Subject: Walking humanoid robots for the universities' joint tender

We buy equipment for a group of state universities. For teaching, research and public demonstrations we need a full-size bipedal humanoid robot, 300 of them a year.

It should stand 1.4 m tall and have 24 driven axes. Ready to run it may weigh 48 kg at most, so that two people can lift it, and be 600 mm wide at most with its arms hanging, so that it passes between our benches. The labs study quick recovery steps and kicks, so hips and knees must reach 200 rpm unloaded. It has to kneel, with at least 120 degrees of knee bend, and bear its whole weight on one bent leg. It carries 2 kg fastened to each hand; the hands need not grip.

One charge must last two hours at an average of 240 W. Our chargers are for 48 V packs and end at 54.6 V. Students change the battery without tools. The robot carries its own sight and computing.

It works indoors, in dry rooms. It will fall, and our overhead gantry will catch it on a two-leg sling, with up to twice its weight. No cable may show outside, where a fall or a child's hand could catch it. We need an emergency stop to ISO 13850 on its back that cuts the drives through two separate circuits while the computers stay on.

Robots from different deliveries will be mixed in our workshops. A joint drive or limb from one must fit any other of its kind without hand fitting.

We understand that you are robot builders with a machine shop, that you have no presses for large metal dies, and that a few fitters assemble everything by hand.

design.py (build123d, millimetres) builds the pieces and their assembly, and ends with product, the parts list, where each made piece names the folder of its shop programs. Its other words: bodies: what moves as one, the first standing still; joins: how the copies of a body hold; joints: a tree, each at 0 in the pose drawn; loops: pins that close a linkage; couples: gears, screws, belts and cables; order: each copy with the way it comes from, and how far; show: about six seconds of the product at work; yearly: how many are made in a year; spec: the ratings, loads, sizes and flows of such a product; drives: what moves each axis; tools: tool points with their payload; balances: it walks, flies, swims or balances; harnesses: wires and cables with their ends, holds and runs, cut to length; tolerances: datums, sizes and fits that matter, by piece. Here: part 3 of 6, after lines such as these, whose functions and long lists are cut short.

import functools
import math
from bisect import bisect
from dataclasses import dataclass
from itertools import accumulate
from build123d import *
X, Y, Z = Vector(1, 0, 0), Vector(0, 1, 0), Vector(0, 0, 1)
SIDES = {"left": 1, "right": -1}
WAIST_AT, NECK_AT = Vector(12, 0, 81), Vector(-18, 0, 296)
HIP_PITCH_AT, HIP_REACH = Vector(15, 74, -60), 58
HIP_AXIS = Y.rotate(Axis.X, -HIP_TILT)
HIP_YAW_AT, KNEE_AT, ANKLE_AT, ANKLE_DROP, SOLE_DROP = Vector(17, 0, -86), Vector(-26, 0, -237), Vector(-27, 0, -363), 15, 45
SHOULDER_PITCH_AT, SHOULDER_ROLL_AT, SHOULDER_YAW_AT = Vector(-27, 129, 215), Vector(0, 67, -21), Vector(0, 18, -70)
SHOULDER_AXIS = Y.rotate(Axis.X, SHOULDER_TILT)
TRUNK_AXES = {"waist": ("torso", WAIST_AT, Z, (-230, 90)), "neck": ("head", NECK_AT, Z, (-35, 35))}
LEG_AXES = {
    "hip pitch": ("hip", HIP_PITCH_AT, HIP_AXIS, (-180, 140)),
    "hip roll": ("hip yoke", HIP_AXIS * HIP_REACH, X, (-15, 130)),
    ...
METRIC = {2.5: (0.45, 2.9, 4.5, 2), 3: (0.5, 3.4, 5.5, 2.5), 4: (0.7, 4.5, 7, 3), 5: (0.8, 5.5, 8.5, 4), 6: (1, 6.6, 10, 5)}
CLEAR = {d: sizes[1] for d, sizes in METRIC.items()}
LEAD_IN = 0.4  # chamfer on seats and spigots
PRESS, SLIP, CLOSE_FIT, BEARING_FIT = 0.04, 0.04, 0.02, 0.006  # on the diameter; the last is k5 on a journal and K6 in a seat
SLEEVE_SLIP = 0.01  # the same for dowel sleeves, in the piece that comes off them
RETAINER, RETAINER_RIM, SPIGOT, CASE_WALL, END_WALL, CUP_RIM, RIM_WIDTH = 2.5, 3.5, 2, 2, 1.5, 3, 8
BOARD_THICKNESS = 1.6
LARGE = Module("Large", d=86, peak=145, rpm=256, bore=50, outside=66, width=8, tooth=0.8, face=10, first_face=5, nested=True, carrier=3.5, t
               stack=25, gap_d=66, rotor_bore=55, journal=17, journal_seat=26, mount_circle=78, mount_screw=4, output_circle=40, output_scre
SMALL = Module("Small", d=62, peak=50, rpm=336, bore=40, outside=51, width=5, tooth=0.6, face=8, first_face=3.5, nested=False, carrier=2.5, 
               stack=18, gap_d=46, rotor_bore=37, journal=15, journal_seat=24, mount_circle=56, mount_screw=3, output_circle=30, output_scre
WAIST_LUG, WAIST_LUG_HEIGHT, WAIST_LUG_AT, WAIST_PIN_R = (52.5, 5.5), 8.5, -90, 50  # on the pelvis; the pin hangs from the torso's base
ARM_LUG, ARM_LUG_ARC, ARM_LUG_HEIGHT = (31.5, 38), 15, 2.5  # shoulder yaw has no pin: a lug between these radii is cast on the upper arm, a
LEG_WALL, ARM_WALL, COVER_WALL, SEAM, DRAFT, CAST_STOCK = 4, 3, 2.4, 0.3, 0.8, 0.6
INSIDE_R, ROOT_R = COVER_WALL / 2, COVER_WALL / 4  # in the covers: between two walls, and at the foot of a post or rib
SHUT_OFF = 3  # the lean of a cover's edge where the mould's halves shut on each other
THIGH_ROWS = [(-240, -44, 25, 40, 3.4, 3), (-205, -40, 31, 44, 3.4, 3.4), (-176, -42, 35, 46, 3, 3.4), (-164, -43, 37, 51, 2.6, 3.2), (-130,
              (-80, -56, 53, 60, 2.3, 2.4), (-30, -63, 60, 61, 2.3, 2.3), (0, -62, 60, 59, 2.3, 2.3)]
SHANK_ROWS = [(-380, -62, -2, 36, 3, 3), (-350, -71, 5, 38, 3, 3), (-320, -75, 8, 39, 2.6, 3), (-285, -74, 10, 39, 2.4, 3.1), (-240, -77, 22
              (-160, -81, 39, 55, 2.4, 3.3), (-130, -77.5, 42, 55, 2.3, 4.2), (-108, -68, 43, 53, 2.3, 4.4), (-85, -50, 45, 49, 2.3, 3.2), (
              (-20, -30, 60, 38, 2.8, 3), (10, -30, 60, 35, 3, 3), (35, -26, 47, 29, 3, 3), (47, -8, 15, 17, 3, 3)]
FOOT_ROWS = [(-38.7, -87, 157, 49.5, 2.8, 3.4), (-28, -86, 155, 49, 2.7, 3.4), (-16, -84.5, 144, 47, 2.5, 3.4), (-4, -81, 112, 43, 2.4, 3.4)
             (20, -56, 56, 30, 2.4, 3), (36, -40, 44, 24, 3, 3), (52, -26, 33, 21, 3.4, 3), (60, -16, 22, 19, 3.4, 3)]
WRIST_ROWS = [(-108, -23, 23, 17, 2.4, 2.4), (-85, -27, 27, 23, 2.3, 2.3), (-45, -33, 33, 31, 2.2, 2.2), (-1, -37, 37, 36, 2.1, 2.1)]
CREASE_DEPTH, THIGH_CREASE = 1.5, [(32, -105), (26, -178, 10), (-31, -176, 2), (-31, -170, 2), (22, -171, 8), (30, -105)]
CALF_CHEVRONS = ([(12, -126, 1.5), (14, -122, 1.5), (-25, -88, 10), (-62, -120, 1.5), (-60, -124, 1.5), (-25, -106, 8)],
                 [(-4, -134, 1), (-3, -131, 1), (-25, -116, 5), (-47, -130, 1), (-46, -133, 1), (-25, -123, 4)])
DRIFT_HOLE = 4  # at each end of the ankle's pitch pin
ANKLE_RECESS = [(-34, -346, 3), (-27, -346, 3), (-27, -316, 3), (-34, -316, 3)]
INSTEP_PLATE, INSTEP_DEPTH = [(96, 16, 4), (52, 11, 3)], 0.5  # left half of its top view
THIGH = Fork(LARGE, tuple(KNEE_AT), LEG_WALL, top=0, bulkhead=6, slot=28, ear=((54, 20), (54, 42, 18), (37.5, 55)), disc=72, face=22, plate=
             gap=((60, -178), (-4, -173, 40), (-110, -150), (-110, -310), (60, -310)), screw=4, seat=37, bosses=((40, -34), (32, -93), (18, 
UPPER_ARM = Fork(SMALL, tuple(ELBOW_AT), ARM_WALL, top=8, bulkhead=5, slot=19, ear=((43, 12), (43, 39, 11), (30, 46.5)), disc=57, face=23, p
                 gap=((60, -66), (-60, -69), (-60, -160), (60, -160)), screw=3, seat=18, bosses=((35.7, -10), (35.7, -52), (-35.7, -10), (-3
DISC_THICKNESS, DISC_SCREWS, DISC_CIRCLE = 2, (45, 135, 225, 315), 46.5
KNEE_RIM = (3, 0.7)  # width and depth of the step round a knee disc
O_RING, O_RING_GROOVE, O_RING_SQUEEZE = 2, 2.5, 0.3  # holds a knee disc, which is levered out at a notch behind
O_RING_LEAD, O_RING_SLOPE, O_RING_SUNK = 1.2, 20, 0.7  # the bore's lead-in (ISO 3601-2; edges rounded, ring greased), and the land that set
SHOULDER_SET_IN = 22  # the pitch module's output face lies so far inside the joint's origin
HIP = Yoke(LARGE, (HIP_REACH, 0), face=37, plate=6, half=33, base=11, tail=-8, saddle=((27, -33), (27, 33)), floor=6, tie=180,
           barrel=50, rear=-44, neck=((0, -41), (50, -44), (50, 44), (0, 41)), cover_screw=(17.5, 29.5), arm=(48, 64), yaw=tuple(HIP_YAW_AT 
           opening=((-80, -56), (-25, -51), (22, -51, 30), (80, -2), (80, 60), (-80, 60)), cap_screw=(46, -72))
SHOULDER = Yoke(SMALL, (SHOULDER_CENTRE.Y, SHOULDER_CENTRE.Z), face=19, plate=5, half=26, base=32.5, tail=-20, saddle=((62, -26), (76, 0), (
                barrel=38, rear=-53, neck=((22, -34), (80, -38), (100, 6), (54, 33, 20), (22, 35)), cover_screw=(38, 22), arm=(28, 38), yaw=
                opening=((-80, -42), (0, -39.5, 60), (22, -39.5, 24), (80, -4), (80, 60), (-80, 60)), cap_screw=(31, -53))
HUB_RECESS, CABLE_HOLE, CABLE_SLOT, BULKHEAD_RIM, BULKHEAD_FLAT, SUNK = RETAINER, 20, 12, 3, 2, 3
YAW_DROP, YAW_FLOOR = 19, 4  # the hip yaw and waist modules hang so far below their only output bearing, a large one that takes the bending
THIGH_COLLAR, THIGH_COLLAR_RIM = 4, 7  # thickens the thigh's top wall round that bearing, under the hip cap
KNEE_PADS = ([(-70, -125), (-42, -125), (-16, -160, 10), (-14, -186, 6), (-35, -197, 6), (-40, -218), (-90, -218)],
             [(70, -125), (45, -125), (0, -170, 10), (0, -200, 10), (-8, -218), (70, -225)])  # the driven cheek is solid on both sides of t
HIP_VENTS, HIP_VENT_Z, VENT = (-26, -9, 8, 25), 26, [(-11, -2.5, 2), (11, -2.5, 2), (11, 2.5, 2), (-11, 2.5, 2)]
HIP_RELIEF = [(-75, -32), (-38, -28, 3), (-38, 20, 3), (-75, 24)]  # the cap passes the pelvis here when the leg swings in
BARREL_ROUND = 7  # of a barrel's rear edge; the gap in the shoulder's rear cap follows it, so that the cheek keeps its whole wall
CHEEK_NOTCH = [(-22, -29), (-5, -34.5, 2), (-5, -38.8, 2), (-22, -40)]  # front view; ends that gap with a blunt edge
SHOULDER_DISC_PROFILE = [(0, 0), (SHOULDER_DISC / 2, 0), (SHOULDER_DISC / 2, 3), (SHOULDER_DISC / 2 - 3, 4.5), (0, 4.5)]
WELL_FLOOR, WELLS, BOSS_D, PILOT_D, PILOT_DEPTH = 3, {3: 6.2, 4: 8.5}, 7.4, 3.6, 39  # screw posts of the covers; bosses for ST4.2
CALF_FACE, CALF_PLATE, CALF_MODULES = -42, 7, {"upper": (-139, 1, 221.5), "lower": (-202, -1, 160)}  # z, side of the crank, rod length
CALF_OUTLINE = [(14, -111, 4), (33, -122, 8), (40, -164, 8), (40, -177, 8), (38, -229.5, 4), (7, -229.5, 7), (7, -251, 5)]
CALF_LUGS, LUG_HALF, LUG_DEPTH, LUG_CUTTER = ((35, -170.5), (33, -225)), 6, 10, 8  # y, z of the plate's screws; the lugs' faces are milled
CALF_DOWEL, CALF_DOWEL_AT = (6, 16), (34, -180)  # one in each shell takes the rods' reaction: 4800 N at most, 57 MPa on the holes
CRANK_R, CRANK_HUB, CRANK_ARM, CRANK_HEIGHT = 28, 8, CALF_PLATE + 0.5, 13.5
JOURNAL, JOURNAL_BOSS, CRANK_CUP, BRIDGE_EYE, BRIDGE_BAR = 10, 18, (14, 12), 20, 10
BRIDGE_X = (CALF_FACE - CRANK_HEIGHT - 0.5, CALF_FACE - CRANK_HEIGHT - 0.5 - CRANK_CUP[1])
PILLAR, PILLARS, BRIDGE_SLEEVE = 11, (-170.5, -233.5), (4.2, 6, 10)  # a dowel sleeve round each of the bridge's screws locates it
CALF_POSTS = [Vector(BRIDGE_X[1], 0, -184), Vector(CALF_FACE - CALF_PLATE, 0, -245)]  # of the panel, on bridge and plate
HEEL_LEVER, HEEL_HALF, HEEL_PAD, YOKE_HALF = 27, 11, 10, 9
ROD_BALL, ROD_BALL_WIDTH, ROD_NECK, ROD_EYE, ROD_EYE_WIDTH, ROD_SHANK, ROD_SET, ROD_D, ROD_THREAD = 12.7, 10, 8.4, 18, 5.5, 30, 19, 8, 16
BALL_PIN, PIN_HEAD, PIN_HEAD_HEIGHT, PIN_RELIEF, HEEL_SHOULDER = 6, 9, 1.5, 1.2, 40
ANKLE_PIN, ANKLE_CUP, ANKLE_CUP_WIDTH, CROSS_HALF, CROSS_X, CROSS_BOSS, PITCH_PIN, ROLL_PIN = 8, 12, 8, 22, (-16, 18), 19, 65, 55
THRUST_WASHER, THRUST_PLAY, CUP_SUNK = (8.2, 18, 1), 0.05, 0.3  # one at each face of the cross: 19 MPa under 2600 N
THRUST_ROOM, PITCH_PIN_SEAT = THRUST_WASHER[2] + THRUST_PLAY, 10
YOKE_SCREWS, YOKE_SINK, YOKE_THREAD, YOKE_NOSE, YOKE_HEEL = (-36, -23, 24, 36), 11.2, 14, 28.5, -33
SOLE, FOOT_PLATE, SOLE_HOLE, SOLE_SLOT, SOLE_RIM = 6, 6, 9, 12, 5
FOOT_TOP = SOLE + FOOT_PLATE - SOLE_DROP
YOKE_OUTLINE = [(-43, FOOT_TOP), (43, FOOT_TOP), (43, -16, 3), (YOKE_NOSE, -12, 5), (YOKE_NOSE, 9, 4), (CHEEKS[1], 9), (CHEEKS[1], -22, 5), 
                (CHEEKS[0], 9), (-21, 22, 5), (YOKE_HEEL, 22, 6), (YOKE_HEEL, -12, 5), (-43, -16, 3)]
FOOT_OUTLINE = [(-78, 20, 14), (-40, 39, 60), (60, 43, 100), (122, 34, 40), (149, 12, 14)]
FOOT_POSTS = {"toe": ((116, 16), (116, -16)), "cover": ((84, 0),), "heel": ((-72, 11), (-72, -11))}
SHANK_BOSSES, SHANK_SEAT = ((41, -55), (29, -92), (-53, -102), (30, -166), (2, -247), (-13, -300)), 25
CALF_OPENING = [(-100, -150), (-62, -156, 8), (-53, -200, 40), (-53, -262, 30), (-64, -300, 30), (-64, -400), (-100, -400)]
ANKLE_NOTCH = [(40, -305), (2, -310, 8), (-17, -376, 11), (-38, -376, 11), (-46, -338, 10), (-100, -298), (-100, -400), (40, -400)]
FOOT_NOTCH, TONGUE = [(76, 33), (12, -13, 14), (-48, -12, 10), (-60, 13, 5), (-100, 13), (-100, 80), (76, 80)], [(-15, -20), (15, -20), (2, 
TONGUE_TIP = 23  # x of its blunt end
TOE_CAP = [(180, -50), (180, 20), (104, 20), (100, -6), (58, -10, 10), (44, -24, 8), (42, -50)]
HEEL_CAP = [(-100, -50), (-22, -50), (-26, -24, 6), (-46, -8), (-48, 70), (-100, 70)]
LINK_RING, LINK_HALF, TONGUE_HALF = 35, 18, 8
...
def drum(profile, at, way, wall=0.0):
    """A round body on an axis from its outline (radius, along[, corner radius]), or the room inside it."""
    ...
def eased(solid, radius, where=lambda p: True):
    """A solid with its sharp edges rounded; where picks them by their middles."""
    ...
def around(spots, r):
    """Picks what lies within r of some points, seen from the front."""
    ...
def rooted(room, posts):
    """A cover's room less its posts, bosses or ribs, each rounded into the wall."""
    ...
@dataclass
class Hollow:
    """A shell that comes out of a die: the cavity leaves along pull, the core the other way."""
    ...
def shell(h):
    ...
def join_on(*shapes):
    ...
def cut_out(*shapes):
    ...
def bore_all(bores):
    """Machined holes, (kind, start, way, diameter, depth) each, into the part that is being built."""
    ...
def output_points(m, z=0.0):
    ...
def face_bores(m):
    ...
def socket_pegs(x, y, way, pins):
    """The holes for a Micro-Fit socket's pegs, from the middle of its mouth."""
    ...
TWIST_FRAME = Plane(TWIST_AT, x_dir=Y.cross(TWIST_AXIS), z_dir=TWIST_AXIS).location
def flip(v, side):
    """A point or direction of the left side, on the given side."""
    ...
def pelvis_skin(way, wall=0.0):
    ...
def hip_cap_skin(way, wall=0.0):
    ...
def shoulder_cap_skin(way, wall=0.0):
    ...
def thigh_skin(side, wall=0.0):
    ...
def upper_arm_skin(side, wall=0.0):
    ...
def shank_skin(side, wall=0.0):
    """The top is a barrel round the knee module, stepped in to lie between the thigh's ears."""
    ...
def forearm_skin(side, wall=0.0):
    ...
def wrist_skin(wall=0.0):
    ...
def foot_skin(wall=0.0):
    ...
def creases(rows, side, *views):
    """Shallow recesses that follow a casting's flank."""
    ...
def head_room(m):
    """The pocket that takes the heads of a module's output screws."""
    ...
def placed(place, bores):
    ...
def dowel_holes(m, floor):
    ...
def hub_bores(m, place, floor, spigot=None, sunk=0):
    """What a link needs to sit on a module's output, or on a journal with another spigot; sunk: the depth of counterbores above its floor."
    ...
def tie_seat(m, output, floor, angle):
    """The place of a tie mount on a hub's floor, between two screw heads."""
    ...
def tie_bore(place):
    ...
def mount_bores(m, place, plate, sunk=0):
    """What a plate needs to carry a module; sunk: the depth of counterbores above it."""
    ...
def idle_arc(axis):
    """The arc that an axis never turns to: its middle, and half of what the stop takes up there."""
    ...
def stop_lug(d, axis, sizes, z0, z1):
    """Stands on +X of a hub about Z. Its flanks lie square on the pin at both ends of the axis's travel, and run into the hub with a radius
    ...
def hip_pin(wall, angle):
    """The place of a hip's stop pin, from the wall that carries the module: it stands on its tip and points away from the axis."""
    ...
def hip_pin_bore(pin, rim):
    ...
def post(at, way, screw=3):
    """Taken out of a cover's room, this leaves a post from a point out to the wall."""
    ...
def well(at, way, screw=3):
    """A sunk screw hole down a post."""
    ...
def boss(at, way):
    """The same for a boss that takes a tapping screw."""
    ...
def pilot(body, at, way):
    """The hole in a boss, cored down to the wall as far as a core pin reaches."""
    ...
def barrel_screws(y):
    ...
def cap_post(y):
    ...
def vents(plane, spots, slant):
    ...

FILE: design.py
def barrel_moulding(y):
    """Slides over the roll module from behind."""
    front, wall, spots = y.face - SEAM, COVER_WALL, barrel_screws(y)
    barrel = lambda w: drum([(y.barrel - 1.5, y.rear, BARREL_ROUND), (y.barrel, front + 9 + w)], (0, *y.centre), X, w)
    rounded = [(y.rear + 6, -45, 38), (70, -48), (70, 48), (y.rear + 6, 45, 38)]
    neck = lambda w: slab(FRONT_VIEW, y.neck, front + 5, -50, -w, -DRAFT) & slab(SIDE_VIEW, rounded, -10, 120, -w)
    posts = [post(p, -X) for p in spots]
    if y is HIP:
        body, room = barrel(0).fuse(neck(0)), barrel(wall).fuse(neck(wall)).cut(*posts)
    else:
        behind, on_barrel = lambda p: p.X < y.tail, around([Vector(0, *y.centre)], y.barrel + SEAM)
        body = eased(barrel(0).fuse(eased(neck(0), wall, behind)), INSIDE_R, lambda p: p.X < front and on_barrel(p))
        room = rooted(barrel(wall).fuse(eased(neck(wall), INSIDE_R, behind)), posts)
    flank = Plane((0, y.centre[0] + 25, HIP_VENT_Z), x_dir=X, z_dir=Y)
    return Hollow(body, -X, [room], [well(p, -X) for p in spots],
                  slab(TOP_VIEW, [(-60, y.base), (front, y.base + 1), (front, 200), (-60, 200)], -150, 150),
                  [(vents(flank, [(x, 0) for x in HIP_VENTS], 50), Y)] if y is HIP else [])


@functools.cache
def make_left_hip_barrel():
    return shell(barrel_moulding(HIP))


@functools.cache
def make_left_shoulder_barrel():
    return shell(barrel_moulding(SHOULDER))


def cap_screws(y):
    return [Vector(y.yaw[0], y.yaw[1] + s * y.cap_screw[0], y.cap_screw[1]) for s in (1, -1)]


def cap_moulding(y, way):
    """One half of the fork that hides the roll bracket."""
    body, spots = functools.partial(hip_cap_skin if y is HIP else shoulder_cap_skin, way.X), cap_screws(y)
    half = block((y.yaw[0], way.X * 150), (-150, 150), (-150, 150))
    gap = slab(FRONT_VIEW, y.opening, y.arm[0] - SEAM if way == X else y.rear - 1, y.yaw[0] - way.X, draft=DRAFT)
    if way == X:
        relief = [slab(FRONT_VIEW, HIP_RELIEF, y.arm[0] + 5, y.yaw[0] - 1, draft=DRAFT)] if y is HIP else []
        bosses = [boss(p - X, X) for p in spots]
        return Hollow(body(), way, [rooted(body(COVER_WALL), bosses) if y is HIP else body(COVER_WALL).cut(*bosses), gap, *relief, *(pilot(body(), p, X) for p in spots)], region=half)
    room = body(COVER_WALL).cut(post(cap_post(y), way), *(post(p - way, way, 4) for p in spots))
    wells = [well(cap_post(y), way), *(well(p, way, 4) for p in spots)]
    if y is SHOULDER:
        gap = eased(gap, BARREL_ROUND, lambda p: p.X < y.rear)
        wells.append(slab(FRONT_VIEW, CHEEK_NOTCH, y.rear + BARREL_ROUND, y.rear - BARREL_ROUND, draft=DRAFT))
    return Hollow(body(), way, [room, gap], wells, half)


@functools.cache
def make_left_hip_front_cap():
    return shell(cap_moulding(HIP, X))


@functools.cache
def make_left_hip_rear_cap():
    return shell(cap_moulding(HIP, -X))


@functools.cache
def make_left_shoulder_front_cap():
    return shell(cap_moulding(SHOULDER, X))


@functools.cache
def make_left_shoulder_rear_cap():
    return shell(cap_moulding(SHOULDER, -X))


def make_shoulder_disc():
    return turned(SHOULDER_DISC_PROFILE)


# ======================================================================== Cast half shells: side 1 is the outer half, -1 the inner


def closing(spots, d, head_seat, side, start=0):
    """Bosses, wells and holes of the screws that close a pair of shells from the inner side."""
    head = METRIC[d][2]
    bosses = [rod((x, -2 * side, z), Y * side, head + (5 if d > 3 else 3), 80) for x, z in spots]
    if side > 0:
        return bosses, [], [("tap", Vector(x, start, z), Y, d, 4 * d) for x, z in spots]
    return bosses, [rod((x, -head_seat, z), -Y, head + 0.7, 50) for x, z in spots], [("drill", Vector(x, 0, z), -Y, CLEAR[d], head_seat) for x, z in spots]


def bulkhead(m, place, thickness, side, rim=BULKHEAD_RIM, collar=0):
    """Rooms and proud parts: the wall that carries a module belongs whole to the outer half."""
    disc = lambda r: (place * rod((0, 0, 0), Z, 2 * r, thickness + collar)) & block((-200, 200), (BULKHEAD_FLAT - r, 100 if collar else 0.5), (-300, 100))
    return ([], [disc(m.r + rim)]) if side > 0 else ([disc(m.r + rim + SEAM)], [])


def top_mount(f):
    return seat((0, 0, f.top - f.bulkhead), Z, X if f is THIGH else Y)


def fork_output(f):
    return seat(Vector(f.at) + Y * f.face, Y, Z)


ELBOW_TIE = tie_seat(SMALL, fork_output(UPPER_ARM), SMALL.hub_floor, 0)
THIGH_PIN = hip_pin(top_mount(THIGH), 180 - idle_arc(LEG_AXES["hip yaw"])[0])  # on the inner side, where the other half covers its hole


def arm_lug():
    """At the back of the upper arm's top wall; it starts at the parting, so that it leaves the die with the outer half."""
    (inner, outer), slope = ARM_LUG, math.tan(math.radians(ARM_LUG_ARC))
    return slab(TOP_VIEW, [(-inner, 0), (-inner, inner * slope), (-outer, outer * slope), (-outer, 0)], UPPER_ARM.top - 1, UPPER_ARM.top + ARM_LUG_HEIGHT)


def disc_screws(z=0.0):
    return [polar(DISC_CIRCLE / 2, a, z) for a in DISC_SCREWS]


def disc_seat(f, side):
    return seat(Vector(f.at) + Y * (side * f.ear[-1][1]), Y * side, Z)


def fork_casting(f, body, side):
    m, at, outside = f.m, Vector(f.at), f.ear[-1][1]
    bosses, wells, bores = closing(f.bosses, f.screw, f.seat, side)
    rim, collar = (THIGH_COLLAR_RIM, THIGH_COLLAR) if f is THIGH else (BULKHEAD_RIM, 0)
    rooms, proud = bulkhead(m, top_mount(f), f.bulkhead, side, rim, collar)
    heads, raw = f.face + f.plate + m.mount_screw + 1, f.face - HUB_RECESS - CAST_STOCK
    pads = [slab(SIDE_VIEW, view, f.slot - 1, 70).cut(rod(at, Y, m.d + 2, heads)) for view in KNEE_PADS if f is THIGH and side > 0]
    rooms = [body(side, f.wall).cut(*bosses, *pads), slab(SIDE_VIEW, f.gap, -side, side * f.slot), *rooms]
    if side > 0:  # the hub reaches in from the ear to the module's output; the cable enters it through a window
        proud.append(drum([(m.hub / 2, raw), (m.hub / 2, heads), (f.hub / 2, heads + 4), (f.hub / 2, outside - 1)], at, Y))
        wells.append(rod(at + Y * (f.face + m.hub_floor), Y, head_room(m), 50))
        bores += [*mount_bores(m, top_mount(f), f.bulkhead, collar), *hub_bores(m, fork_output(f), m.hub_floor), ("mill", at + Y * raw, Y, m.hub + 1, CAST_STOCK),
                  ("mill", at + Vector(0, outside, f.disc / 2 - 7.2), -Y, 14, outside - heads + 1)]
    else:
        wells.append(rod(at - Y * (outside - ARM_WALL - 1), -Y, head_room(m), 50))
    if f is THIGH:
        wells += [Pos(at) * block((3 - f.disc / 2, -f.disc), (side * (outside - 0.8), side * 70), (-3, 3)), *creases(THIGH_ROWS, side, THIGH_CREASE),
                  cone(at + Y * (side * (outside - O_RING_LEAD)), Y * side, head_room(m), 2 * O_RING_LEAD, O_RING_SLOPE)]
        bores += hip_pin_bore(THIGH_PIN, m.r + rim) if side > 0 else []
    if f is UPPER_ARM:
        bores += [("tap", (disc_seat(f, side) * Pos(p)).position, -Y * side, 2.5, 7 if side > 0 else ARM_WALL) for p in disc_screws()]
        if side > 0:
            bores += tie_bore(ELBOW_TIE)
            proud.append(arm_lug())
    return Hollow(body(side), Y * side, rooms, wells, proud=proud, bores=bores)


def thigh_casting(side):
    return fork_casting(THIGH, thigh_skin, side)


def upper_arm_casting(side):
    return fork_casting(UPPER_ARM, upper_arm_skin, side)


KNEE_MOUNT = seat(Y * THIGH.face, Y, -Z)


def shank_casting(side):
    bosses, wells, bores = closing(SHANK_BOSSES, 4, SHANK_SEAT, side)
    spans = [(CALF_DOWEL_AT, CALF_LUGS[0]), (CALF_LUGS[1], CALF_LUGS[1])]  # the lowest and the highest hole in each lug
    lugs = [block((CALF_FACE - CAST_STOCK, CALF_FACE + LUG_DEPTH), (side * (y - LUG_HALF), side * 80), (low - LUG_HALF, high + LUG_HALF)) for (y, low), (_, high) in spans]
    faced = [(*(Vector(CALF_FACE - LUG_CUTTER / 2, 0, z) for z in (low - LUG_HALF - 1, high + LUG_HALF + 1)), Y * side, LUG_CUTTER, y + LUG_HALF) for (_, low), (y, high) in spans]
    pivot = ANKLE_AT + Y * (side * (CROSS_HALF + THRUST_ROOM))
    raw = pivot - Y * (side * CAST_STOCK)
    room = shank_skin(side, LEG_WALL).cut(*bosses, *lugs, rod(raw, Y * side, CROSS_BOSS, 40))
    wells += [slab(SIDE_VIEW, view, 0, side * 80) for view in (CALF_OPENING, ANKLE_NOTCH)] + creases(SHANK_ROWS, side, *CALF_CHEVRONS, ANKLE_RECESS)
    wells.append(rod(Y * (side * (THIGH.face - 2)), Y * side, (LARGE.pilot if side > 0 else LARGE.d) - 2, 50))
    bores += [("tap", Vector(CALF_FACE, side * y, z), X, 4, LUG_DEPTH) for y, z in CALF_LUGS] + [("ream", flip((CALF_FACE, *CALF_DOWEL_AT), side), X, CALF_DOWEL[0] - CLOSE_FIT, LUG_DEPTH)]
    bores += [("mill", raw, Y * side, CROSS_BOSS + 1, CAST_STOCK), ("ream", pivot, Y * side, ANKLE_PIN + (-PRESS if side > 0 else SLIP / 2), PITCH_PIN_SEAT),
              ("drill", pivot, Y * side, DRIFT_HOLE, 16),
              ("mill", Vector(), Y * side, LARGE.d + 1, THIGH.face + (side < 0) * THIGH.plate)]
    if side > 0:
        bores += mount_bores(LARGE, KNEE_MOUNT, THIGH.plate)
    else:  # the ankle cable's way past the module
        bores.append(("mill", Vector(0, 1 - THIGH.face, -LARGE.r - 0.5), -Y, 15, THIGH.plate + 1))
    return Hollow(shank_skin(side), Y * side, [room], wells, bores=bores, slots=faced)


def shank_half(side):
    with BuildPart() as piece:
        join_on(shell(shank_casting(side)))
        cut_out(cone(ANKLE_AT + Y * (side * (CROSS_HALF + THRUST_ROOM + PITCH_PIN_SEAT)), Y * side, ANKLE_PIN - 0.25, 1, -70))  # the drill's point
    return piece.part


TWIST_MOUNT = TWIST_FRAME * seat((0, 0, UPPER_ARM.bulkhead), -Z, -Y)


def sleeve_holes(way, tight, spare):
    return [("ream", Vector(x, TONGUE_HALF, z), way, SLEEVE[1] - tight, SLEEVE[2] / 2 + spare) for x, z in SLEEVE_SPOTS]


def forearm_casting(side):
    bosses, wells, bores = closing(FOREARM_BOSSES[1:], 3, FOREARM_SEAT, side)
    for spots in (FOREARM_BOSSES[:1], LINK_SCREWS if side > 0 else ()):
        for some, more in zip((bosses, wells, bores), closing(spots, 3, FOREARM_SEAT, side, TONGUE_HALF)):
            some += more
    rooms, proud = bulkhead(SMALL, TWIST_MOUNT, UPPER_ARM.bulkhead, side)
    strap = [(-60, -20), (-60, -139), *LINK_OUTLINE[3:4], (-27, -52), (LINK_POCKET[1][0], -52), (LINK_POCKET[1][0], -20)]
    tongue = [(-40, -20), (-40, -86), *(c[:2] for c in LINK_OUTLINE[6:9])]
    rooms = [forearm_skin(side, ARM_WALL).cut(*bosses), slab(SIDE_VIEW, strap, -side, side * (LINK_HALF + SEAM), SEAM).cut(*bosses), slab(SIDE_VIEW, tongue, -side, side * TONGUE_HALF, SEAM), *rooms]
    if side > 0:
        bores += sleeve_holes(Y, -SLEEVE_SLIP, 0.5)
    else:  # the cable's way in
        rooms.append(block(LINK_NOTCH, (1, -LINK_HALF + 2), (-58, -30)))
    wells.append(rod((0, 0, 0), Y * side, 2 * UPPER_ARM.ear[0][0] + 3, 60))
    return Hollow(forearm_skin(side), Y * side, rooms, wells, proud=proud, bores=bores + (mount_bores(SMALL, TWIST_MOUNT, UPPER_ARM.bulkhead) if side > 0 else []))


@functools.cache
def make_left_outer_thigh():
    return shell(thigh_casting(1))


@functools.cache
def make_left_inner_thigh():
    return shell(thigh_casting(-1))


@functools.cache
def make_left_outer_shank():
    return shank_half(1)


@functools.cache
def make_left_inner_shank():
    return shank_half(-1)


@functools.cache
def make_left_outer_upper_arm():
    return shell(upper_arm_casting(1))


@functools.cache
def make_left_inner_upper_arm():
    return shell(upper_arm_casting(-1))


@functools.cache
def make_left_outer_forearm():
    return shell(forearm_casting(1))


@functools.cache
def make_left_inner_forearm():
    return shell(forearm_casting(-1))


def disc_profile(f):
    r, spigot = f.disc / 2, head_room(f.m) / 2 - SEAM
    return [(0, -1), (spigot, -1), (spigot, 0), (r, 0), (r, DISC_THICKNESS - 1), (r - 1, DISC_THICKNESS), (0, DISC_THICKNESS)]


KNEE_GROOVE = head_room(LARGE) / 2 + O_RING_SQUEEZE - O_RING


def knee_disc_profile():
    lip, flank, r, rim = KNEE_GROOVE + 0.9, -O_RING_SUNK - O_RING_GROOVE, THIGH.disc / 2, DISC_THICKNESS - KNEE_RIM[1]
    return [(0, flank - 1), (lip, flank - 1), (lip, flank), (KNEE_GROOVE, flank), (KNEE_GROOVE, -O_RING_SUNK), (lip, -O_RING_SUNK), (lip, 0),
            (r, 0), (r, rim - 0.5), (r - 0.5, rim), (r - KNEE_RIM[0], rim), (r - sum(KNEE_RIM), DISC_THICKNESS), (0, DISC_THICKNESS)]


def make_knee_disc():
    return turned(knee_disc_profile())


def make_knee_o_ring():
    with BuildPart() as piece:
        with Locations((0, 0, O_RING / 2 - O_RING_SUNK - O_RING_GROOVE)):
            Torus(KNEE_GROOVE + O_RING / 2, O_RING / 2)
    return piece.part


def make_elbow_disc():
    with BuildPart() as piece:
        revolve(outline(disc_profile(UPPER_ARM), Plane.XZ), Axis.Z)
        drill(disc_screws(), Z, CLEAR[2.5], DISC_THICKNESS)
    return piece.part


# ======================================================================== Ankle drive and foot


def calf_mount(which):
    return seat((CALF_FACE, 0, CALF_MODULES[which][0]), -X, Z)


def pillar_points(x):
    return [Vector(x, 0, z) for z in PILLARS]


def crank_axes(x):
    return [Vector(x, 0, z) for z, _, _ in CALF_MODULES.values()]


def calf_plate_bores():
    back = CALF_FACE - CALF_PLATE
    return [*(b for which in CALF_MODULES for b in mount_bores(SMALL, calf_mount(which), CALF_PLATE - SUNK, SUNK)),
            *(("drill", Vector(back, s * y, z), X, CLEAR[4], CALF_PLATE) for y, z in CALF_LUGS for s in (1, -1)),
            *(("sink", Vector(back, s * y, z), X, 7.5, SUNK + 0.5) for y, z in CALF_LUGS for s in (1, -1)),
            *(("ream", p, X, CALF_DOWEL[0], CALF_PLATE) for p in pairs(back, [CALF_DOWEL_AT])), ("tap", CALF_POSTS[1], X, 3, CALF_PLATE),
            *(("ream", p, X, BRIDGE_SLEEVE[1] - CLOSE_FIT, BRIDGE_SLEEVE[2] / 2) for p in pillar_points(BRIDGE_X[0])),
            *(("tap", p, X, 4, CALF_FACE - p.X) for p in pillar_points(BRIDGE_X[0] + BRIDGE_SLEEVE[2] / 2))]


def make_calf_plate():
    """Carries both ankle modules and ties the two shank shells together."""
    with BuildPart() as piece:
        extrude(outline(both(CALF_OUTLINE), Plane.YZ.offset(CALF_FACE)), CALF_PLATE, -X)
        add([rod(p, X, PILLAR, CALF_FACE - p.X) for p in pillar_points(BRIDGE_X[0])])
        bore_all(calf_plate_bores())
    return piece.part


def bridge_bores():
    return [*(("seat", p, -X, CRANK_CUP[0], CRANK_CUP[1]) for p in crank_axes(BRIDGE_X[0])), ("tap", CALF_POSTS[0], X, 3, CRANK_CUP[1]),
            *(b for p in pillar_points(BRIDGE_X[0]) for b in (("ream", p, -X, BRIDGE_SLEEVE[1] + SLEEVE_SLIP, BRIDGE_SLEEVE[2] / 2 + 1), ("drill", p, -X, CLEAR[4], CRANK_CUP[1])))]


def make_crank_bridge():
    """Stands on the calf plate's pillars between the two rods, and holds the outer bearings of both cranks."""
    top, bottom = CALF_MODULES["upper"][0], PILLARS[1]
    with BuildPart() as piece:
        with BuildSketch(Plane.YZ.offset(BRIDGE_X[0])) as sketch:
            SlotCenterPoint((0, (top + bottom) / 2), (0, top), BRIDGE_BAR)
            with Locations(*[(0, p.Z) for p in crank_axes(0)]):
                Circle(BRIDGE_EYE / 2)
            fillet([v for v in sketch.vertices() if v.Y > bottom + 1 and math.isclose(abs(v.X), BRIDGE_BAR / 2)], 7)
        extrude(amount=-CRANK_CUP[1])
        bore_all(bridge_bores())
    return piece.part


def make_bridge_sleeve():
    return ring(*BRIDGE_SLEEVE[:2], 0, BRIDGE_SLEEVE[2])


def make_crank_bearing():
    return ring(JOURNAL + SLIP, CRANK_CUP[0] + PRESS, 0, CRANK_CUP[1])


def make_crank_journal():
    return dowel(JOURNAL, CALF_FACE - BRIDGE_X[1])


def make_calf_dowel():
    """ISO 8735: it is drawn out by the thread in its outer end."""
    with BuildPart() as piece:
        add(dowel(*CALF_DOWEL))
        drill([Z * CALF_DOWEL[1]], -Z, 3.3, 6)
    return piece.part


def crank_bores():
    return [*(b for b in hub_bores(SMALL, Location(), SMALL.hub_floor) if b[3] != CABLE_HOLE), ("ream", Z * 0, Z, JOURNAL - CLOSE_FIT, CRANK_HEIGHT),
            ("sink", Vector(CRANK_R, 0, CRANK_ARM), Z, PIN_HEAD + 0.5, PIN_HEAD_HEIGHT), ("ream", Vector(CRANK_R, 0, CRANK_ARM), Z, BALL_PIN - CLOSE_FIT, CRANK_HEIGHT - CRANK_ARM)]


def make_ankle_crank():
    with BuildPart() as piece:
        add(rod(-Z * HUB_RECESS, Z, SMALL.hub, CRANK_ARM + HUB_RECESS))
        add(slab(TOP_VIEW, lobe((0, 0), SMALL.hub / 2, [(CRANK_R + 6.5, -4), (CRANK_R + 6.5, 4)]), CRANK_ARM, CRANK_HEIGHT))
        cut_out(block((-30, 6), (-30, 30), (CRANK_HUB, 20)))  # the other crank's rod passes here
        cut_out(block((0, CRANK_R - 5), (-30, 30), (CRANK_HEIGHT - 2, 20)))  # its own rod leans in
        drill([Z * SMALL.hub_floor], Z, head_room(SMALL), CRANK_HEIGHT)
        add(rod(Z * 0, Z, JOURNAL_BOSS, CRANK_HEIGHT))
        bore_all(crank_bores())
    return piece.part


PIN_SHANK, PIN_TIP = CRANK_HEIGHT + ROD_BALL_WIDTH - 1.5, CRANK_HEIGHT + ROD_BALL_WIDTH + 3


def crank_pin_profile():
    r, under, thread = BALL_PIN / 2, CRANK_ARM + PIN_HEAD_HEIGHT, PIN_SHANK + PIN_RELIEF
    return [(0, CRANK_ARM), (PIN_HEAD / 2, CRANK_ARM), (PIN_HEAD / 2, under), (r, under), (r, PIN_SHANK - 0.5), (2.5, PIN_SHANK),
            (1.95, PIN_SHANK), (1.95, thread), (2.5, thread), (2.5, PIN_TIP - LEAD_IN), (2.5 - LEAD_IN, PIN_TIP), (0, PIN_TIP)]


def make_crank_pin():
    """Pressed into the crank from behind."""
    return turned(crank_pin_profile())


def make_heel_bolt():
    """A shoulder screw through both balls and the heel post."""
    with BuildPart() as piece:
        revolve(outline([(0, -HEEL_SHOULDER - 9.5), (2.5, -HEEL_SHOULDER - 9.5), (2.5, -HEEL_SHOULDER), ((BALL_PIN - CLOSE_FIT) / 2, -HEEL_SHOULDER),
                         ((BALL_PIN - CLOSE_FIT) / 2, 0), (5, 0), (5, 4.5), (0, 4.5)], Plane.XZ), Axis.Z)
        with BuildSketch(Plane.XY.offset(4.5)):
            RegularPolygon(1.5, 6, major_radius=False)
        extrude(amount=-2.5, mode=Mode.SUBTRACT)
    return piece.part


def rod_bores(which):
    return [("tap", -Z * ROD_SET, -Z, BALL_PIN, ROD_THREAD), ("tap", Z * (ROD_SET - CALF_MODULES[which][2]), Z, BALL_PIN, ROD_THREAD)]


def push_rod(which):
    """From the upper ball's centre down."""
    length = CALF_MODULES[which][2] - 2 * ROD_SET
    with BuildPart() as piece:
        add(rod(-Z * ROD_SET, -Z, ROD_D, length))
        bore_all(rod_bores(which))
    return piece.part


def make_upper_rod():
    return push_rod("upper")


def make_lower_rod():
    return push_rod("lower")


def make_rod_end():
    with BuildPart() as piece:
        Cylinder(ROD_EYE / 2, ROD_EYE_WIDTH, rotation=(0, 90, 0))
        with Locations((0, 0, -ROD_SHANK)):
            Cylinder(BALL_PIN / 2, ROD_SHANK - ROD_EYE / 2 - 1, align=(Align.CENTER, Align.CENTER, Align.MIN))
        with Locations((0, 0, -ROD_EYE / 2)):
            Cylinder(2.6, 3)
        Sphere(ROD_BALL / 2 + 0.03, rotation=(0, 90, 0), mode=Mode.SUBTRACT)
    return piece.part


def make_rod_end_ball():
    with BuildPart() as piece:
        Sphere(ROD_BALL / 2)
        Box(20, 20, ROD_BALL_WIDTH - 0.6, mode=Mode.INTERSECT)
        Cylinder(ROD_NECK / 2, ROD_BALL_WIDTH)
        Hole((BALL_PIN + CLOSE_FIT) / 2)
    return piece.part


def thin_nut(d, flats, height):
    """ISO 4035."""
    with BuildPart() as piece:
        with BuildSketch():
            RegularPolygon(flats / 2, 6, major_radius=False, rotation=30)
            Circle(d / 2, mode=Mode.SUBTRACT)
        extrude(amount=height)
    return piece.part


def make_lock_nut():
    return thin_nut(6, 10, 3.2)


def make_pin_nut():
    return thin_nut(5, 8, 2.7)


CROSS_MOUTHS = [(Y * CROSS_HALF, Y), (-Y * CROSS_HALF, -Y), (Vector(CROSS_X[1], 0, -ANKLE_DROP), X), (Vector(CROSS_X[0], 0, -ANKLE_DROP), -X)]


def cross_bores():
    """Each needle cup stops on a shoulder, with its lip below the face that runs on the thrust washer."""
    return [*(("seat", at, -out, ANKLE_CUP, ANKLE_CUP_WIDTH + CUP_SUNK) for at, out in CROSS_MOUTHS),
            *(("drill", at, -out, ANKLE_PIN + 1, length) for (at, out), length in zip(CROSS_MOUTHS[::2], (2 * CROSS_HALF, CROSS_X[1] - CROSS_X[0])))]

def make_ankle_cross():
    r = CROSS_BOSS / 2
    with BuildPart() as piece:
        add(slab(SIDE_VIEW, [(CROSS_X[0], -ANKLE_DROP - 9), (CROSS_X[1], -ANKLE_DROP - 9), (CROSS_X[1], -5), (r, r + 1, 8), (-r, r + 1, 8), (CROSS_X[0], -5)], -9, 9))
        Cylinder(r, 2 * CROSS_HALF, rotation=(90, 0, 0))
        bore_all(cross_bores())
    return piece.part


def make_ankle_bearing():
    return ring(ANKLE_PIN + SLIP, ANKLE_CUP + PRESS, 0, ANKLE_CUP_WIDTH)


def make_thrust_washer():
    return ring(*THRUST_WASHER[:2], 0, THRUST_WASHER[2])


def make_pitch_pin():
    return dowel(ANKLE_PIN, PITCH_PIN)


def make_roll_pin():
    return dowel(ANKLE_PIN, ROLL_PIN)


def yoke_bores():
    return [("ream", X * YOKE_NOSE, -X, ANKLE_PIN - PRESS, ROLL_PIN), ("drill", X * YOKE_HEEL, X, 4, YOKE_NOSE - ROLL_PIN - YOKE_HEEL),  # the pin is driven out through this
            ("ream", Vector(-HEEL_LEVER, HEEL_HALF, ANKLE_DROP), -Y, BALL_PIN, 2 * HEEL_HALF),
            *(("tap", Vector(x, 0, FOOT_TOP), Z, 5, YOKE_THREAD) for x in YOKE_SCREWS)]


def make_ankle_yoke():
    """Holds the roll pin; the push rods take hold of its heel post."""
    with BuildPart() as piece:
        extrude(outline(YOKE_OUTLINE, Plane.XZ), YOKE_HALF, both=True)
        add(rod((-HEEL_LEVER, -HEEL_HALF, ANKLE_DROP), Y, HEEL_PAD, 2 * HEEL_HALF))  # room for the rod ends to lean
        bore_all(yoke_bores())
        cut_out(cone(X * (YOKE_NOSE - ROLL_PIN), -X, ANKLE_PIN - 0.25, 1, -70))  # the drill's point
    return piece.part


def foot_outline(grow=0.0):
    return grown([*FOOT_OUTLINE, *((x, -y, r) for x, y, r in FOOT_OUTLINE[::-1])], grow)


def foot_plate_bores():
    return [*(("drill", Vector(x, 0, FOOT_TOP - FOOT_PLATE), Z, CLEAR[5], FOOT_PLATE) for x in YOKE_SCREWS),
            *(("drill", Vector(*p, FOOT_TOP), -Z, CLEAR[4], FOOT_PLATE) for spots in FOOT_POSTS.values() for p in spots)]


def make_foot_plate():
    with BuildPart() as piece:
        extrude(outline(foot_outline(), Plane.XY.offset(FOOT_TOP)), FOOT_PLATE, -Z)
        bore_all(foot_plate_bores())
        with Locations(*[seat((x, 0, FOOT_TOP - FOOT_PLATE), -Z) for x in YOKE_SCREWS]):
            CounterSinkHole(CLEAR[5] / 2, YOKE_SINK / 2, FOOT_PLATE, 90)
    return piece.part


def make_sole():
    with BuildPart() as piece:
        extrude(outline(foot_outline(SOLE_RIM), Plane.XY.offset(-SOLE_DROP)), SOLE, Z)
        with BuildSketch(Plane.XY.offset(-SOLE_DROP)):  # round the screw heads
            with Locations(*[p for spots in FOOT_POSTS.values() for p in spots]):
                Circle(SOLE_HOLE / 2)
            for a, b in (YOKE_SCREWS[:2], YOKE_SCREWS[2:]):
                SlotCenterPoint(((a + b) / 2, 0), (b, 0), SOLE_SLOT)
        extrude(amount=SOLE, mode=Mode.SUBTRACT)
    return piece.part


def foot_moulding(which):
    body, spots = foot_skin(), [Vector(*p, FOOT_TOP) for p in FOOT_POSTS[which]]
    bosses, across = [boss(p, Z) for p in spots], lambda view, grow=0.0: slab(SIDE_VIEW, view, -100, 100, grow)
    rooms = [foot_skin(COVER_WALL).cut(*bosses), *(pilot(body, p, Z) for p in spots)]
    wells = [across(FOOT_NOTCH).cut(slab(FRONT_VIEW, TONGUE, FOOT_NOTCH[1][0] + 1, 100))]
    above = block((-150, 220), (-90, 90), (FOOT_ROWS[0][0] + 0.2, 120))
    if which == "cover":
        rooms += [across(view, SEAM).cut(*bosses) for view in (TOE_CAP, HEEL_CAP)]
        wells.append(slab(TOP_VIEW, plan(INSTEP_PLATE), -10, 40, draft=DRAFT).cut(Pos(0, 0, -INSTEP_DEPTH) * skin(FOOT_ROWS)))
        wells.append(block((0, TONGUE_TIP), (-20, 20), (FOOT_ROWS[-2][0], 70)))
    else:
        wells.append(block((-95, 170), (-60, 60), (-45, 65)).cut(across(TOE_CAP if which == "toe" else HEEL_CAP)))
    return Hollow(body, Z, rooms, wells, above)


def make_toe_cap():
    return shell(foot_moulding("toe"))


def make_heel_cap():
    return shell(foot_moulding("heel"))


def make_foot_cover():
    return shell(foot_moulding("cover"))


def calf_moulding():
    posts = [post(p, -X) for p in CALF_POSTS]
    return Hollow(skin(SHANK_ROWS), -X, [skin(SHANK_ROWS, 2).cut(*posts)], [slab(SIDE_VIEW, ANKLE_NOTCH, -70, 70), *(well(p, -X) for p in CALF_POSTS)],
                  slab(SIDE_VIEW, CALF_OPENING, -100, 100, -SEAM).fuse(*posts))


def make_calf_panel():
    return shell(calf_moulding())


# ======================================================================== Forearm and hand

ELBOW_MOUNT = seat(Y * UPPER_ARM.face, Y, -Z)


def elbow_link_bores():
    return [("mill", -Y * LINK_HALF, Y, SMALL.d + 0.6, LINK_HALF + UPPER_ARM.face), *mount_bores(SMALL, ELBOW_MOUNT, UPPER_ARM.plate), *sleeve_holes(-Y, CLOSE_FIT, 0),
            *(("drill", Vector(x, -TONGUE_HALF, z), Y, CLEAR[3], 2 * TONGUE_HALF) for x, z in (*LINK_SCREWS, FOREARM_BOSSES[0]))]


@functools.cache
def make_left_elbow_link():
    """A ring round the elbow module, with a tongue for the forearm shells and a strap that shows between them."""
    with BuildPart() as piece:
        extrude(outline([(-LINK_RING, 0), *LINK_OUTLINE], Plane.XZ), LINK_HALF, both=True)
        add(rod(-Y * LINK_HALF, Y, 2 * LINK_RING, LINK_HALF + UPPER_ARM.face + UPPER_ARM.plate))
        cut_out(*(slab(SIDE_VIEW, LINK_POCKET, s * TONGUE_HALF, s * 30) for s in (1, -1)), block(LINK_NOTCH, (-30, -TONGUE_HALF), (-40, -10)))
        bore_all(elbow_link_bores())
    return piece.part


def make_dowel_sleeve():
    return ring(*SLEEVE[:2], 0, SLEEVE[2])


def spar_profile():
    r, hub, seat_r = SPAR_D / 2 - SLIP / 2, SMALL.hub / 2, (SMALL.bore + SLIP) / 2
    return [(seat_r, -HUB_RECESS), (hub, -HUB_RECESS), (hub, SMALL.hub_floor), (r, SMALL.hub_floor), (r, SPAR_LENGTH - 1), (r - 1, SPAR_LENGTH), (SPAR_BORE / 2, SPAR_LENGTH), (SPAR_BORE / 2, 0), (seat_r, 0)]


def spar_bores():
    return [*(("drill", p, Z, CLEAR[4], SMALL.hub_floor) for p in output_points(SMALL)), ("tap", Vector(SPAR_D / 2, 0, SPAR_SCREW), -X, 3, 4),
            ("ream", Vector(SPAR_D / 2, 0, SPAR_PIN), -X, HEAD_PIN[0] - CLOSE_FIT, SPAR_D),
            *dowel_holes(SMALL, SMALL.hub_floor), ("tap", Vector(0, SPAR_D / 2, HAND_BOLT), -Y, 4, SPAR_D)]


def make_spar():
    """A hollow stem on a small module's output: it carries a hand, or the head."""
    with BuildPart() as piece:
        revolve(outline(spar_profile(), Plane.XZ), Axis.Z)
        bore_all(spar_bores())
    return piece.part


def cross_screw(hole):
    """The room of one of the spar's screws, in the frame of the forearm's seam."""
    return well((0, SPAR_SEAT - WELL_FLOOR, UPPER_ARM.bulkhead - hole), Y)


def wrist_moulding():
    bottom = Z * WRIST_ROWS[0][0]
    sleeve = cone(bottom + Z * 24, -Z, 2 * SPAR_SEAT, 30)
    return Hollow(wrist_skin(), -Z, [wrist_skin(COVER_WALL).cut(sleeve), cone(bottom - Z, Z, SPAR_D + 0.1, 30, 0.55)], region=block((-90, 90), (-90, 90), (-150, WRIST_ROWS[-1][0] - 0.2)),
                  slides=[([cross_screw(SPAR_SCREW)], Y)])


@functools.cache
def make_left_wrist_cone():
    return shell(wrist_moulding())


def digit(view, x, width, radius):
    with BuildPart() as piece:
        extrude(outline(view, Plane.YZ.offset(x)), width, X)
        fillet([e for face in piece.faces().filter_by(Axis.X) for e in face.edges()], radius)
    return piece.part


CORE_TOP, SPAR_END = PALM_ROWS[-1][0], UPPER_ARM.bulkhead - SPAR_LENGTH
CORE_BOLT = Vector(-CORE_SOCKET[0] / 2, 0, UPPER_ARM.bulkhead - HAND_BOLT)


def hand_mounts():
    x, face, z, _ = HAND_MOUNT
    return [Vector(s * x, face, z) for s in (1, -1)]


def hand_core_bores():
    return [("seat", Z * CORE_TOP, -Z, SPAR_D, CORE_TOP - SPAR_END), ("drill", CORE_BOLT, X, 4.1, CORE_SOCKET[0]), *(("tap", p, -Y, *HAND_MOUNT_THREAD) for p in hand_mounts())]


def hand_core_blank():
    with BuildPart() as piece:
        with BuildSketch(Plane.XY.offset(CORE_TOP)):
            RectangleRounded(*CORE_SOCKET)
        extrude(amount=SPAR_END - CORE_TOP)
        with BuildSketch(Plane.XY.offset(SPAR_END)):
            RectangleRounded(*CORE_SOCKET)
        extrude(amount=-CORE_FLOOR)
        with BuildSketch(Plane.XY.offset(SPAR_END - CORE_FLOOR)):
            with Locations((0, (CORE_SOCKET[1] - CORE_BLADE[1]) / 2)):
                SlotOverall(*CORE_BLADE[:2])
        extrude(amount=-CORE_BLADE[2])
        add([rod(p, -Y, HAND_MOUNT[3], p.Y - CORE_SOCKET[1] / 2 + 1) for p in hand_mounts()])
    return piece.part


def make_hand_core():
    """A socket for the spar, and a blade that carries the palm past the tool point. Its two bosses come out through the back of the hand and take a load."""
    with BuildPart() as piece:
        add(hand_core_blank())
        bore_all(hand_core_bores())
    return piece.part


@functools.cache
def make_left_hand():
    """A soft, passive hand, loosely curled, foamed round its core; one bolt through the spar holds it."""
    with BuildPart() as piece:
        join_on(skin(PALM_ROWS))
        join_on(slab(SIDE_VIEW, HAND_PLATE, 40, 16, draft=DRAFT) & Pos(0, HAND_PLATE_RISE) * skin(PALM_ROWS))
        for x, shorter in FINGERS:
            join_on(digit([(c[0] - shorter / 4, c[1] + shorter, *c[2:]) for c in KNUCKLES] + FINGER_PADS, x, FINGER_WIDTH, 3.5))
        join_on(slab(FRONT_VIEW, FINGER_WEB, FINGERS[0][0] + 5, FINGERS[-1][0] + FINGER_WIDTH - 5, 0.3))
        join_on(digit(THUMB, THUMB_X, THUMB_WIDTH, 6))
        cut_out(hand_core_blank(), cone(CORE_BOLT + X * 0.5, -X, 7.6, 30), cone(CORE_BOLT + X * (CORE_SOCKET[0] - 0.5), X, 4.5, 30))
    return piece.part


# ======================================================================== Pelvis

WAIST_MOUNT = seat((WAIST_AT.X, 0, WAIST_FACE), Z, X)
WAIST_BEARING = seat((WAIST_AT.X, 0, WAIST_FACE + YAW_DROP), Z, Y)
HIP_WALL = seat(HIP_PITCH_AT, HIP_AXIS, -X)
HIP_MOUNT = HIP_WALL * Rot(0, 0, 90)  # the sockets look up, where the two modules stand further apart
PELVIS_PIN = hip_pin(HIP_WALL, idle_arc(LEG_AXES["hip pitch"])[0] - 180)


def other(place, side):
    """A place of the left side, on the given side; for pieces that are symmetric about their own XZ plane."""
    p = Plane(place)
    return seat(flip(p.origin, side), flip(p.z_dir, side), flip(p.x_dir, side))


def pairs(x, spots):
    """Points at x for places (y, z), left and right."""
    return [Vector(x, s * y, z) for y, z in spots for s in (1, -1)]


def hip_plate(side, grow=0.0, start=0, end=HIP_PLATE, lean=0):
    """The round wall that a hip pitch module is screwed to; with lean, its top rises to the seam of the covers."""
    with BuildPart() as plate:
        with BuildSketch(Plane(HIP_WALL).offset(start)) as sketch:
            Circle(HIP_DISC + grow)
            with Locations((HIP_PITCH_AT.X - sum(PELVIS_X) / 2, sum(HIP_TAB) / 2)):
                Rectangle(PELVIS_X[1] - PELVIS_X[0] + 2 * grow, HIP_TAB[1] - HIP_TAB[0] + 2 * grow)
            if lean:
                front, back, top = HIP_PITCH_AT.X - PELVIS_X[1] - grow, HIP_PITCH_AT.X - PELVIS_X[0] + grow, HIP_TAB[1] + grow
                Polygon((front, top), (back, top), (0, top + back * math.tan(math.radians(lean))), align=None)
            fillet([v for v in sketch.vertices() if 25 < v.Y < 45], 6.5)
        extrude(amount=end - start)
    return plate.part if side > 0 else plate.part.mirror(Plane.XZ)


def hub_holes(x):
    return pairs(x, [(y, HUB_BOARD_Z + z) for y, z in HUB_HOLES])


def pelvis_bores():
    race = [("seat", -Z * RETAINER_RIM, -Z, LARGE.outside - BEARING_FIT, LARGE.race - RETAINER_RIM), ("mill", -Z * LARGE.race, -Z, LARGE.outside - 3, YAW_DROP - YAW_FLOOR - LARGE.race)]
    return [*mount_bores(SMALL, WAIST_MOUNT, YAW_FLOOR), *placed(WAIST_BEARING, race + face_bores(LARGE)), ("drill", GROMMET_AT, Z, GROMMET[1], PELVIS_WEB[1] - PELVIS_WEB[0]),
            *(b for s in (1, -1) for b in mount_bores(LARGE, other(HIP_MOUNT, s), HIP_PLATE - 4, 4) + hip_pin_bore(other(PELVIS_PIN, s), HIP_DISC)),
            *(("tap", p, X, 3, 10) for p in hub_holes(PELVIS_X[0]) + pairs(PELVIS_X[0], [PELVIS_SCREWS])),
            *(("tap", p, -X, 3, 10) for p in pairs(PELVIS_X[1], [PELVIS_SCREWS, (HUB_HOLES[0][0], WAIST_CAMERA_Z)]))]


def make_pelvis_frame():
    """One piece for the waist module, the large bearing above it, and both hip pitch modules."""
    hip = lambda v, w, *r: (*tuple(HIP_PITCH_AT + HIP_AXIS * v + X.cross(HIP_AXIS) * w)[1:], *r)
    top, (inner, outer) = WAIST_FACE + WAIST_PLATE, PELVIS_POST
    view = both([(47, PELVIS_WEB[0], 20), hip(0, 49.5, 6), hip(0, -50), hip(HIP_PLATE, -50), hip(HIP_PLATE, 46), hip(3, 58), (outer, 50, 10), (outer, top)])
    with BuildPart() as piece:
        add(slab(FRONT_VIEW, view, *PELVIS_X))
        cut_out(block((-60, 90), (-120, 120), (-130, HIP_PITCH_AT.Z)))
        add([hip_plate(s) & slab(FRONT_VIEW, view, -60, 90) for s in (1, -1)])
        cut_out(slab(FRONT_VIEW, both([(inner, PELVIS_WEB[1], 5.5), (inner, WAIST_FACE - 15, 5.5), (inner + 4, WAIST_FACE - 8, 5.5), (inner + 4, WAIST_FACE, 5.5)]), -60, 90))
        cut_out(*(slab(FRONT_VIEW, [(s * outer, 5, 5.5), (s * 75, 2, 5.5), (s * outer, 40, 5.5)], -60, 90) for s in (1, -1)))
        cut_out(Pos(WAIST_AT.X, 0) * ring(2 * outer + 4, 140, WAIST_NECK, top))  # the top turns inside the belly
        add(rod(WAIST_MOUNT.position, Z, 2 * outer + 4, WAIST_PLATE) & block((-60, 90), (-outer, outer), (0, 100)))
        lug = Pos(WAIST_AT.X, 0) * Rot(0, 0, WAIST_LUG_AT) * stop_lug(2 * outer + 4, TRUNK_AXES["waist"], WAIST_LUG, WAIST_NECK, top)
        add(lug & slab(FRONT_VIEW, [(0, WAIST_NECK), (-outer, WAIST_NECK), (-outer, top - WAIST_LUG_HEIGHT, 5.5), (-60, top - WAIST_LUG_HEIGHT), (-60, top), (0, top)], -60, 90))
        bore_all(pelvis_bores())
    return piece.part


def make_camera_strap():
    with BuildPart() as piece:
        with BuildSketch():
            RectangleRounded(2 * PELVIS_POST[1], CAMERA[2], 3)
            with GridLocations(2 * HUB_HOLES[0][0], 0, 2, 1):
                Circle(CLEAR[3] / 2, mode=Mode.SUBTRACT)
            with GridLocations(CAMERA_HOLES, 0, 2, 1):
                Circle(CLEAR[3] / 2, mode=Mode.SUBTRACT)
        extrude(amount=CAMERA_STRAP)
    return piece.part


def make_depth_camera():
    """Its back lies on x = 0."""
    with BuildPart() as piece:
        with BuildSketch(Plane.YZ):
            RectangleRounded(*CAMERA[1:], 4)
        extrude(amount=CAMERA[0])
        drill([(CAMERA[0], y, 0) for y in (-24, -6, 8, 24)], -X, 8, 1)
        drill(pairs(0, [(CAMERA_HOLES / 2, 0)]), X, 3, 6)
    return piece.part


def window(view, start, way=1, grow=0.0, taper=1.5):
    """A front view, drawn out through a wall with a taper that a pane seats in."""
    return slab(FRONT_VIEW, view, start, start + 150 * way, grow, taper)


def pane(body, view, start, way=1, wells=()):
    """A piece of the wall that is glued into its window."""
    return Hollow(body(way), X * way, [body(way, COVER_WALL)], wells, window(view, start, way, -GLUE_GAP))


def beyond(seam, way):
    """All that lies ahead of a seam in the side view, or behind it."""
    return slab(SIDE_VIEW, [*seam, (way * 200, seam[-1][1]), (way * 200, seam[0][1])], -200, 200, -SEAM / 2)


def pelvis_moulding(way):
    spots = pairs(PELVIS_X[way > 0], [PELVIS_SCREWS])
    rooms = [rooted(pelvis_skin(way, COVER_WALL), [post(p, X * way) for p in spots]), rod((HIP_PITCH_AT.X, 0, 55), Z, 2 * PELVIS_POST[1] + 11, 30),
             *(hip_plate(s, 0.5, -2, 20, SHUT_OFF) for s in (1, -1))]
    slots = vents(Plane.XZ.offset(55), [(x, PELVIS_VENT_Z) for x in PELVIS_VENTS if (x - HIP_PITCH_AT.X) * way > 0], 115)
    wells = [window(*(WAIST_WINDOW if way > 0 else PELVIS_LAMP), way), *(well(p, X * way) for p in spots)]
    return Hollow(pelvis_skin(way), X * way, rooms, wells, beyond([(HIP_PITCH_AT.X, -150), (HIP_PITCH_AT.X, 150)], way), [(slots, -Y), ([s.mirror(Plane.XZ) for s in slots], Y)])


def make_pelvis_front_cover():
    return shell(pelvis_moulding(1))


def make_pelvis_rear_cover():
    return shell(pelvis_moulding(-1))


def make_waist_window():
    return shell(pane(pelvis_skin, *WAIST_WINDOW))


def make_pelvis_lamp_lens():
    return shell(pane(pelvis_skin, *PELVIS_LAMP, -1))


def bare_board(size, holes, sockets=(), legs=()):
    with BuildPart() as piece:
        with BuildSketch():
            RectangleRounded(*size, 3)
            with Locations(*{(s * x, t * y) for x, y in holes for s in (1, -1) for t in (1, -1)}):
                Circle(3.2 / 2, mode=Mode.SUBTRACT)
            for name in (name for name in MICRO_FITS if name in sockets):
                with Locations(*socket_pegs(*sockets[name], JOINT_PINS if name in legs else OUTLET_PINS)):
                    Circle(SOCKET_PEG / 2, mode=Mode.SUBTRACT)
        extrude(amount=BOARD_THICKNESS)
    return piece.part


def make_hub_board():
    """Divides supply and bus among waist and legs; carries the inertial sensor and the rear lamp."""
    return bare_board(HUB_BOARD, HUB_HOLES, {name: (x, -HUB_BOARD[1] / 2, -90) for name, x in HUB_SOCKETS.items()}, SIDES)


# ======================================================================== Torso

WAIST_OUTPUT = seat((0, 0, WAIST_FACE - WAIST_AT.Z), Z, X)
WAIST_JOURNAL = Pos(0, 0, YAW_DROP) * WAIST_OUTPUT
BASE_FLOOR = BASE_Z[1] - WAIST_JOURNAL.position.Z
WAIST_PIN_AT = polar(WAIST_PIN_R, WAIST_LUG_AT - idle_arc(TRUNK_AXES["waist"])[0], BASE_Z[1])
NECK_MOUNT = seat((NECK_AT.X, 0, NECK_FACE), Z, X)
SHOULDER_MOUNT = seat(SHOULDER_PITCH_AT - SHOULDER_AXIS * SHOULDER_SET_IN, SHOULDER_AXIS, X)
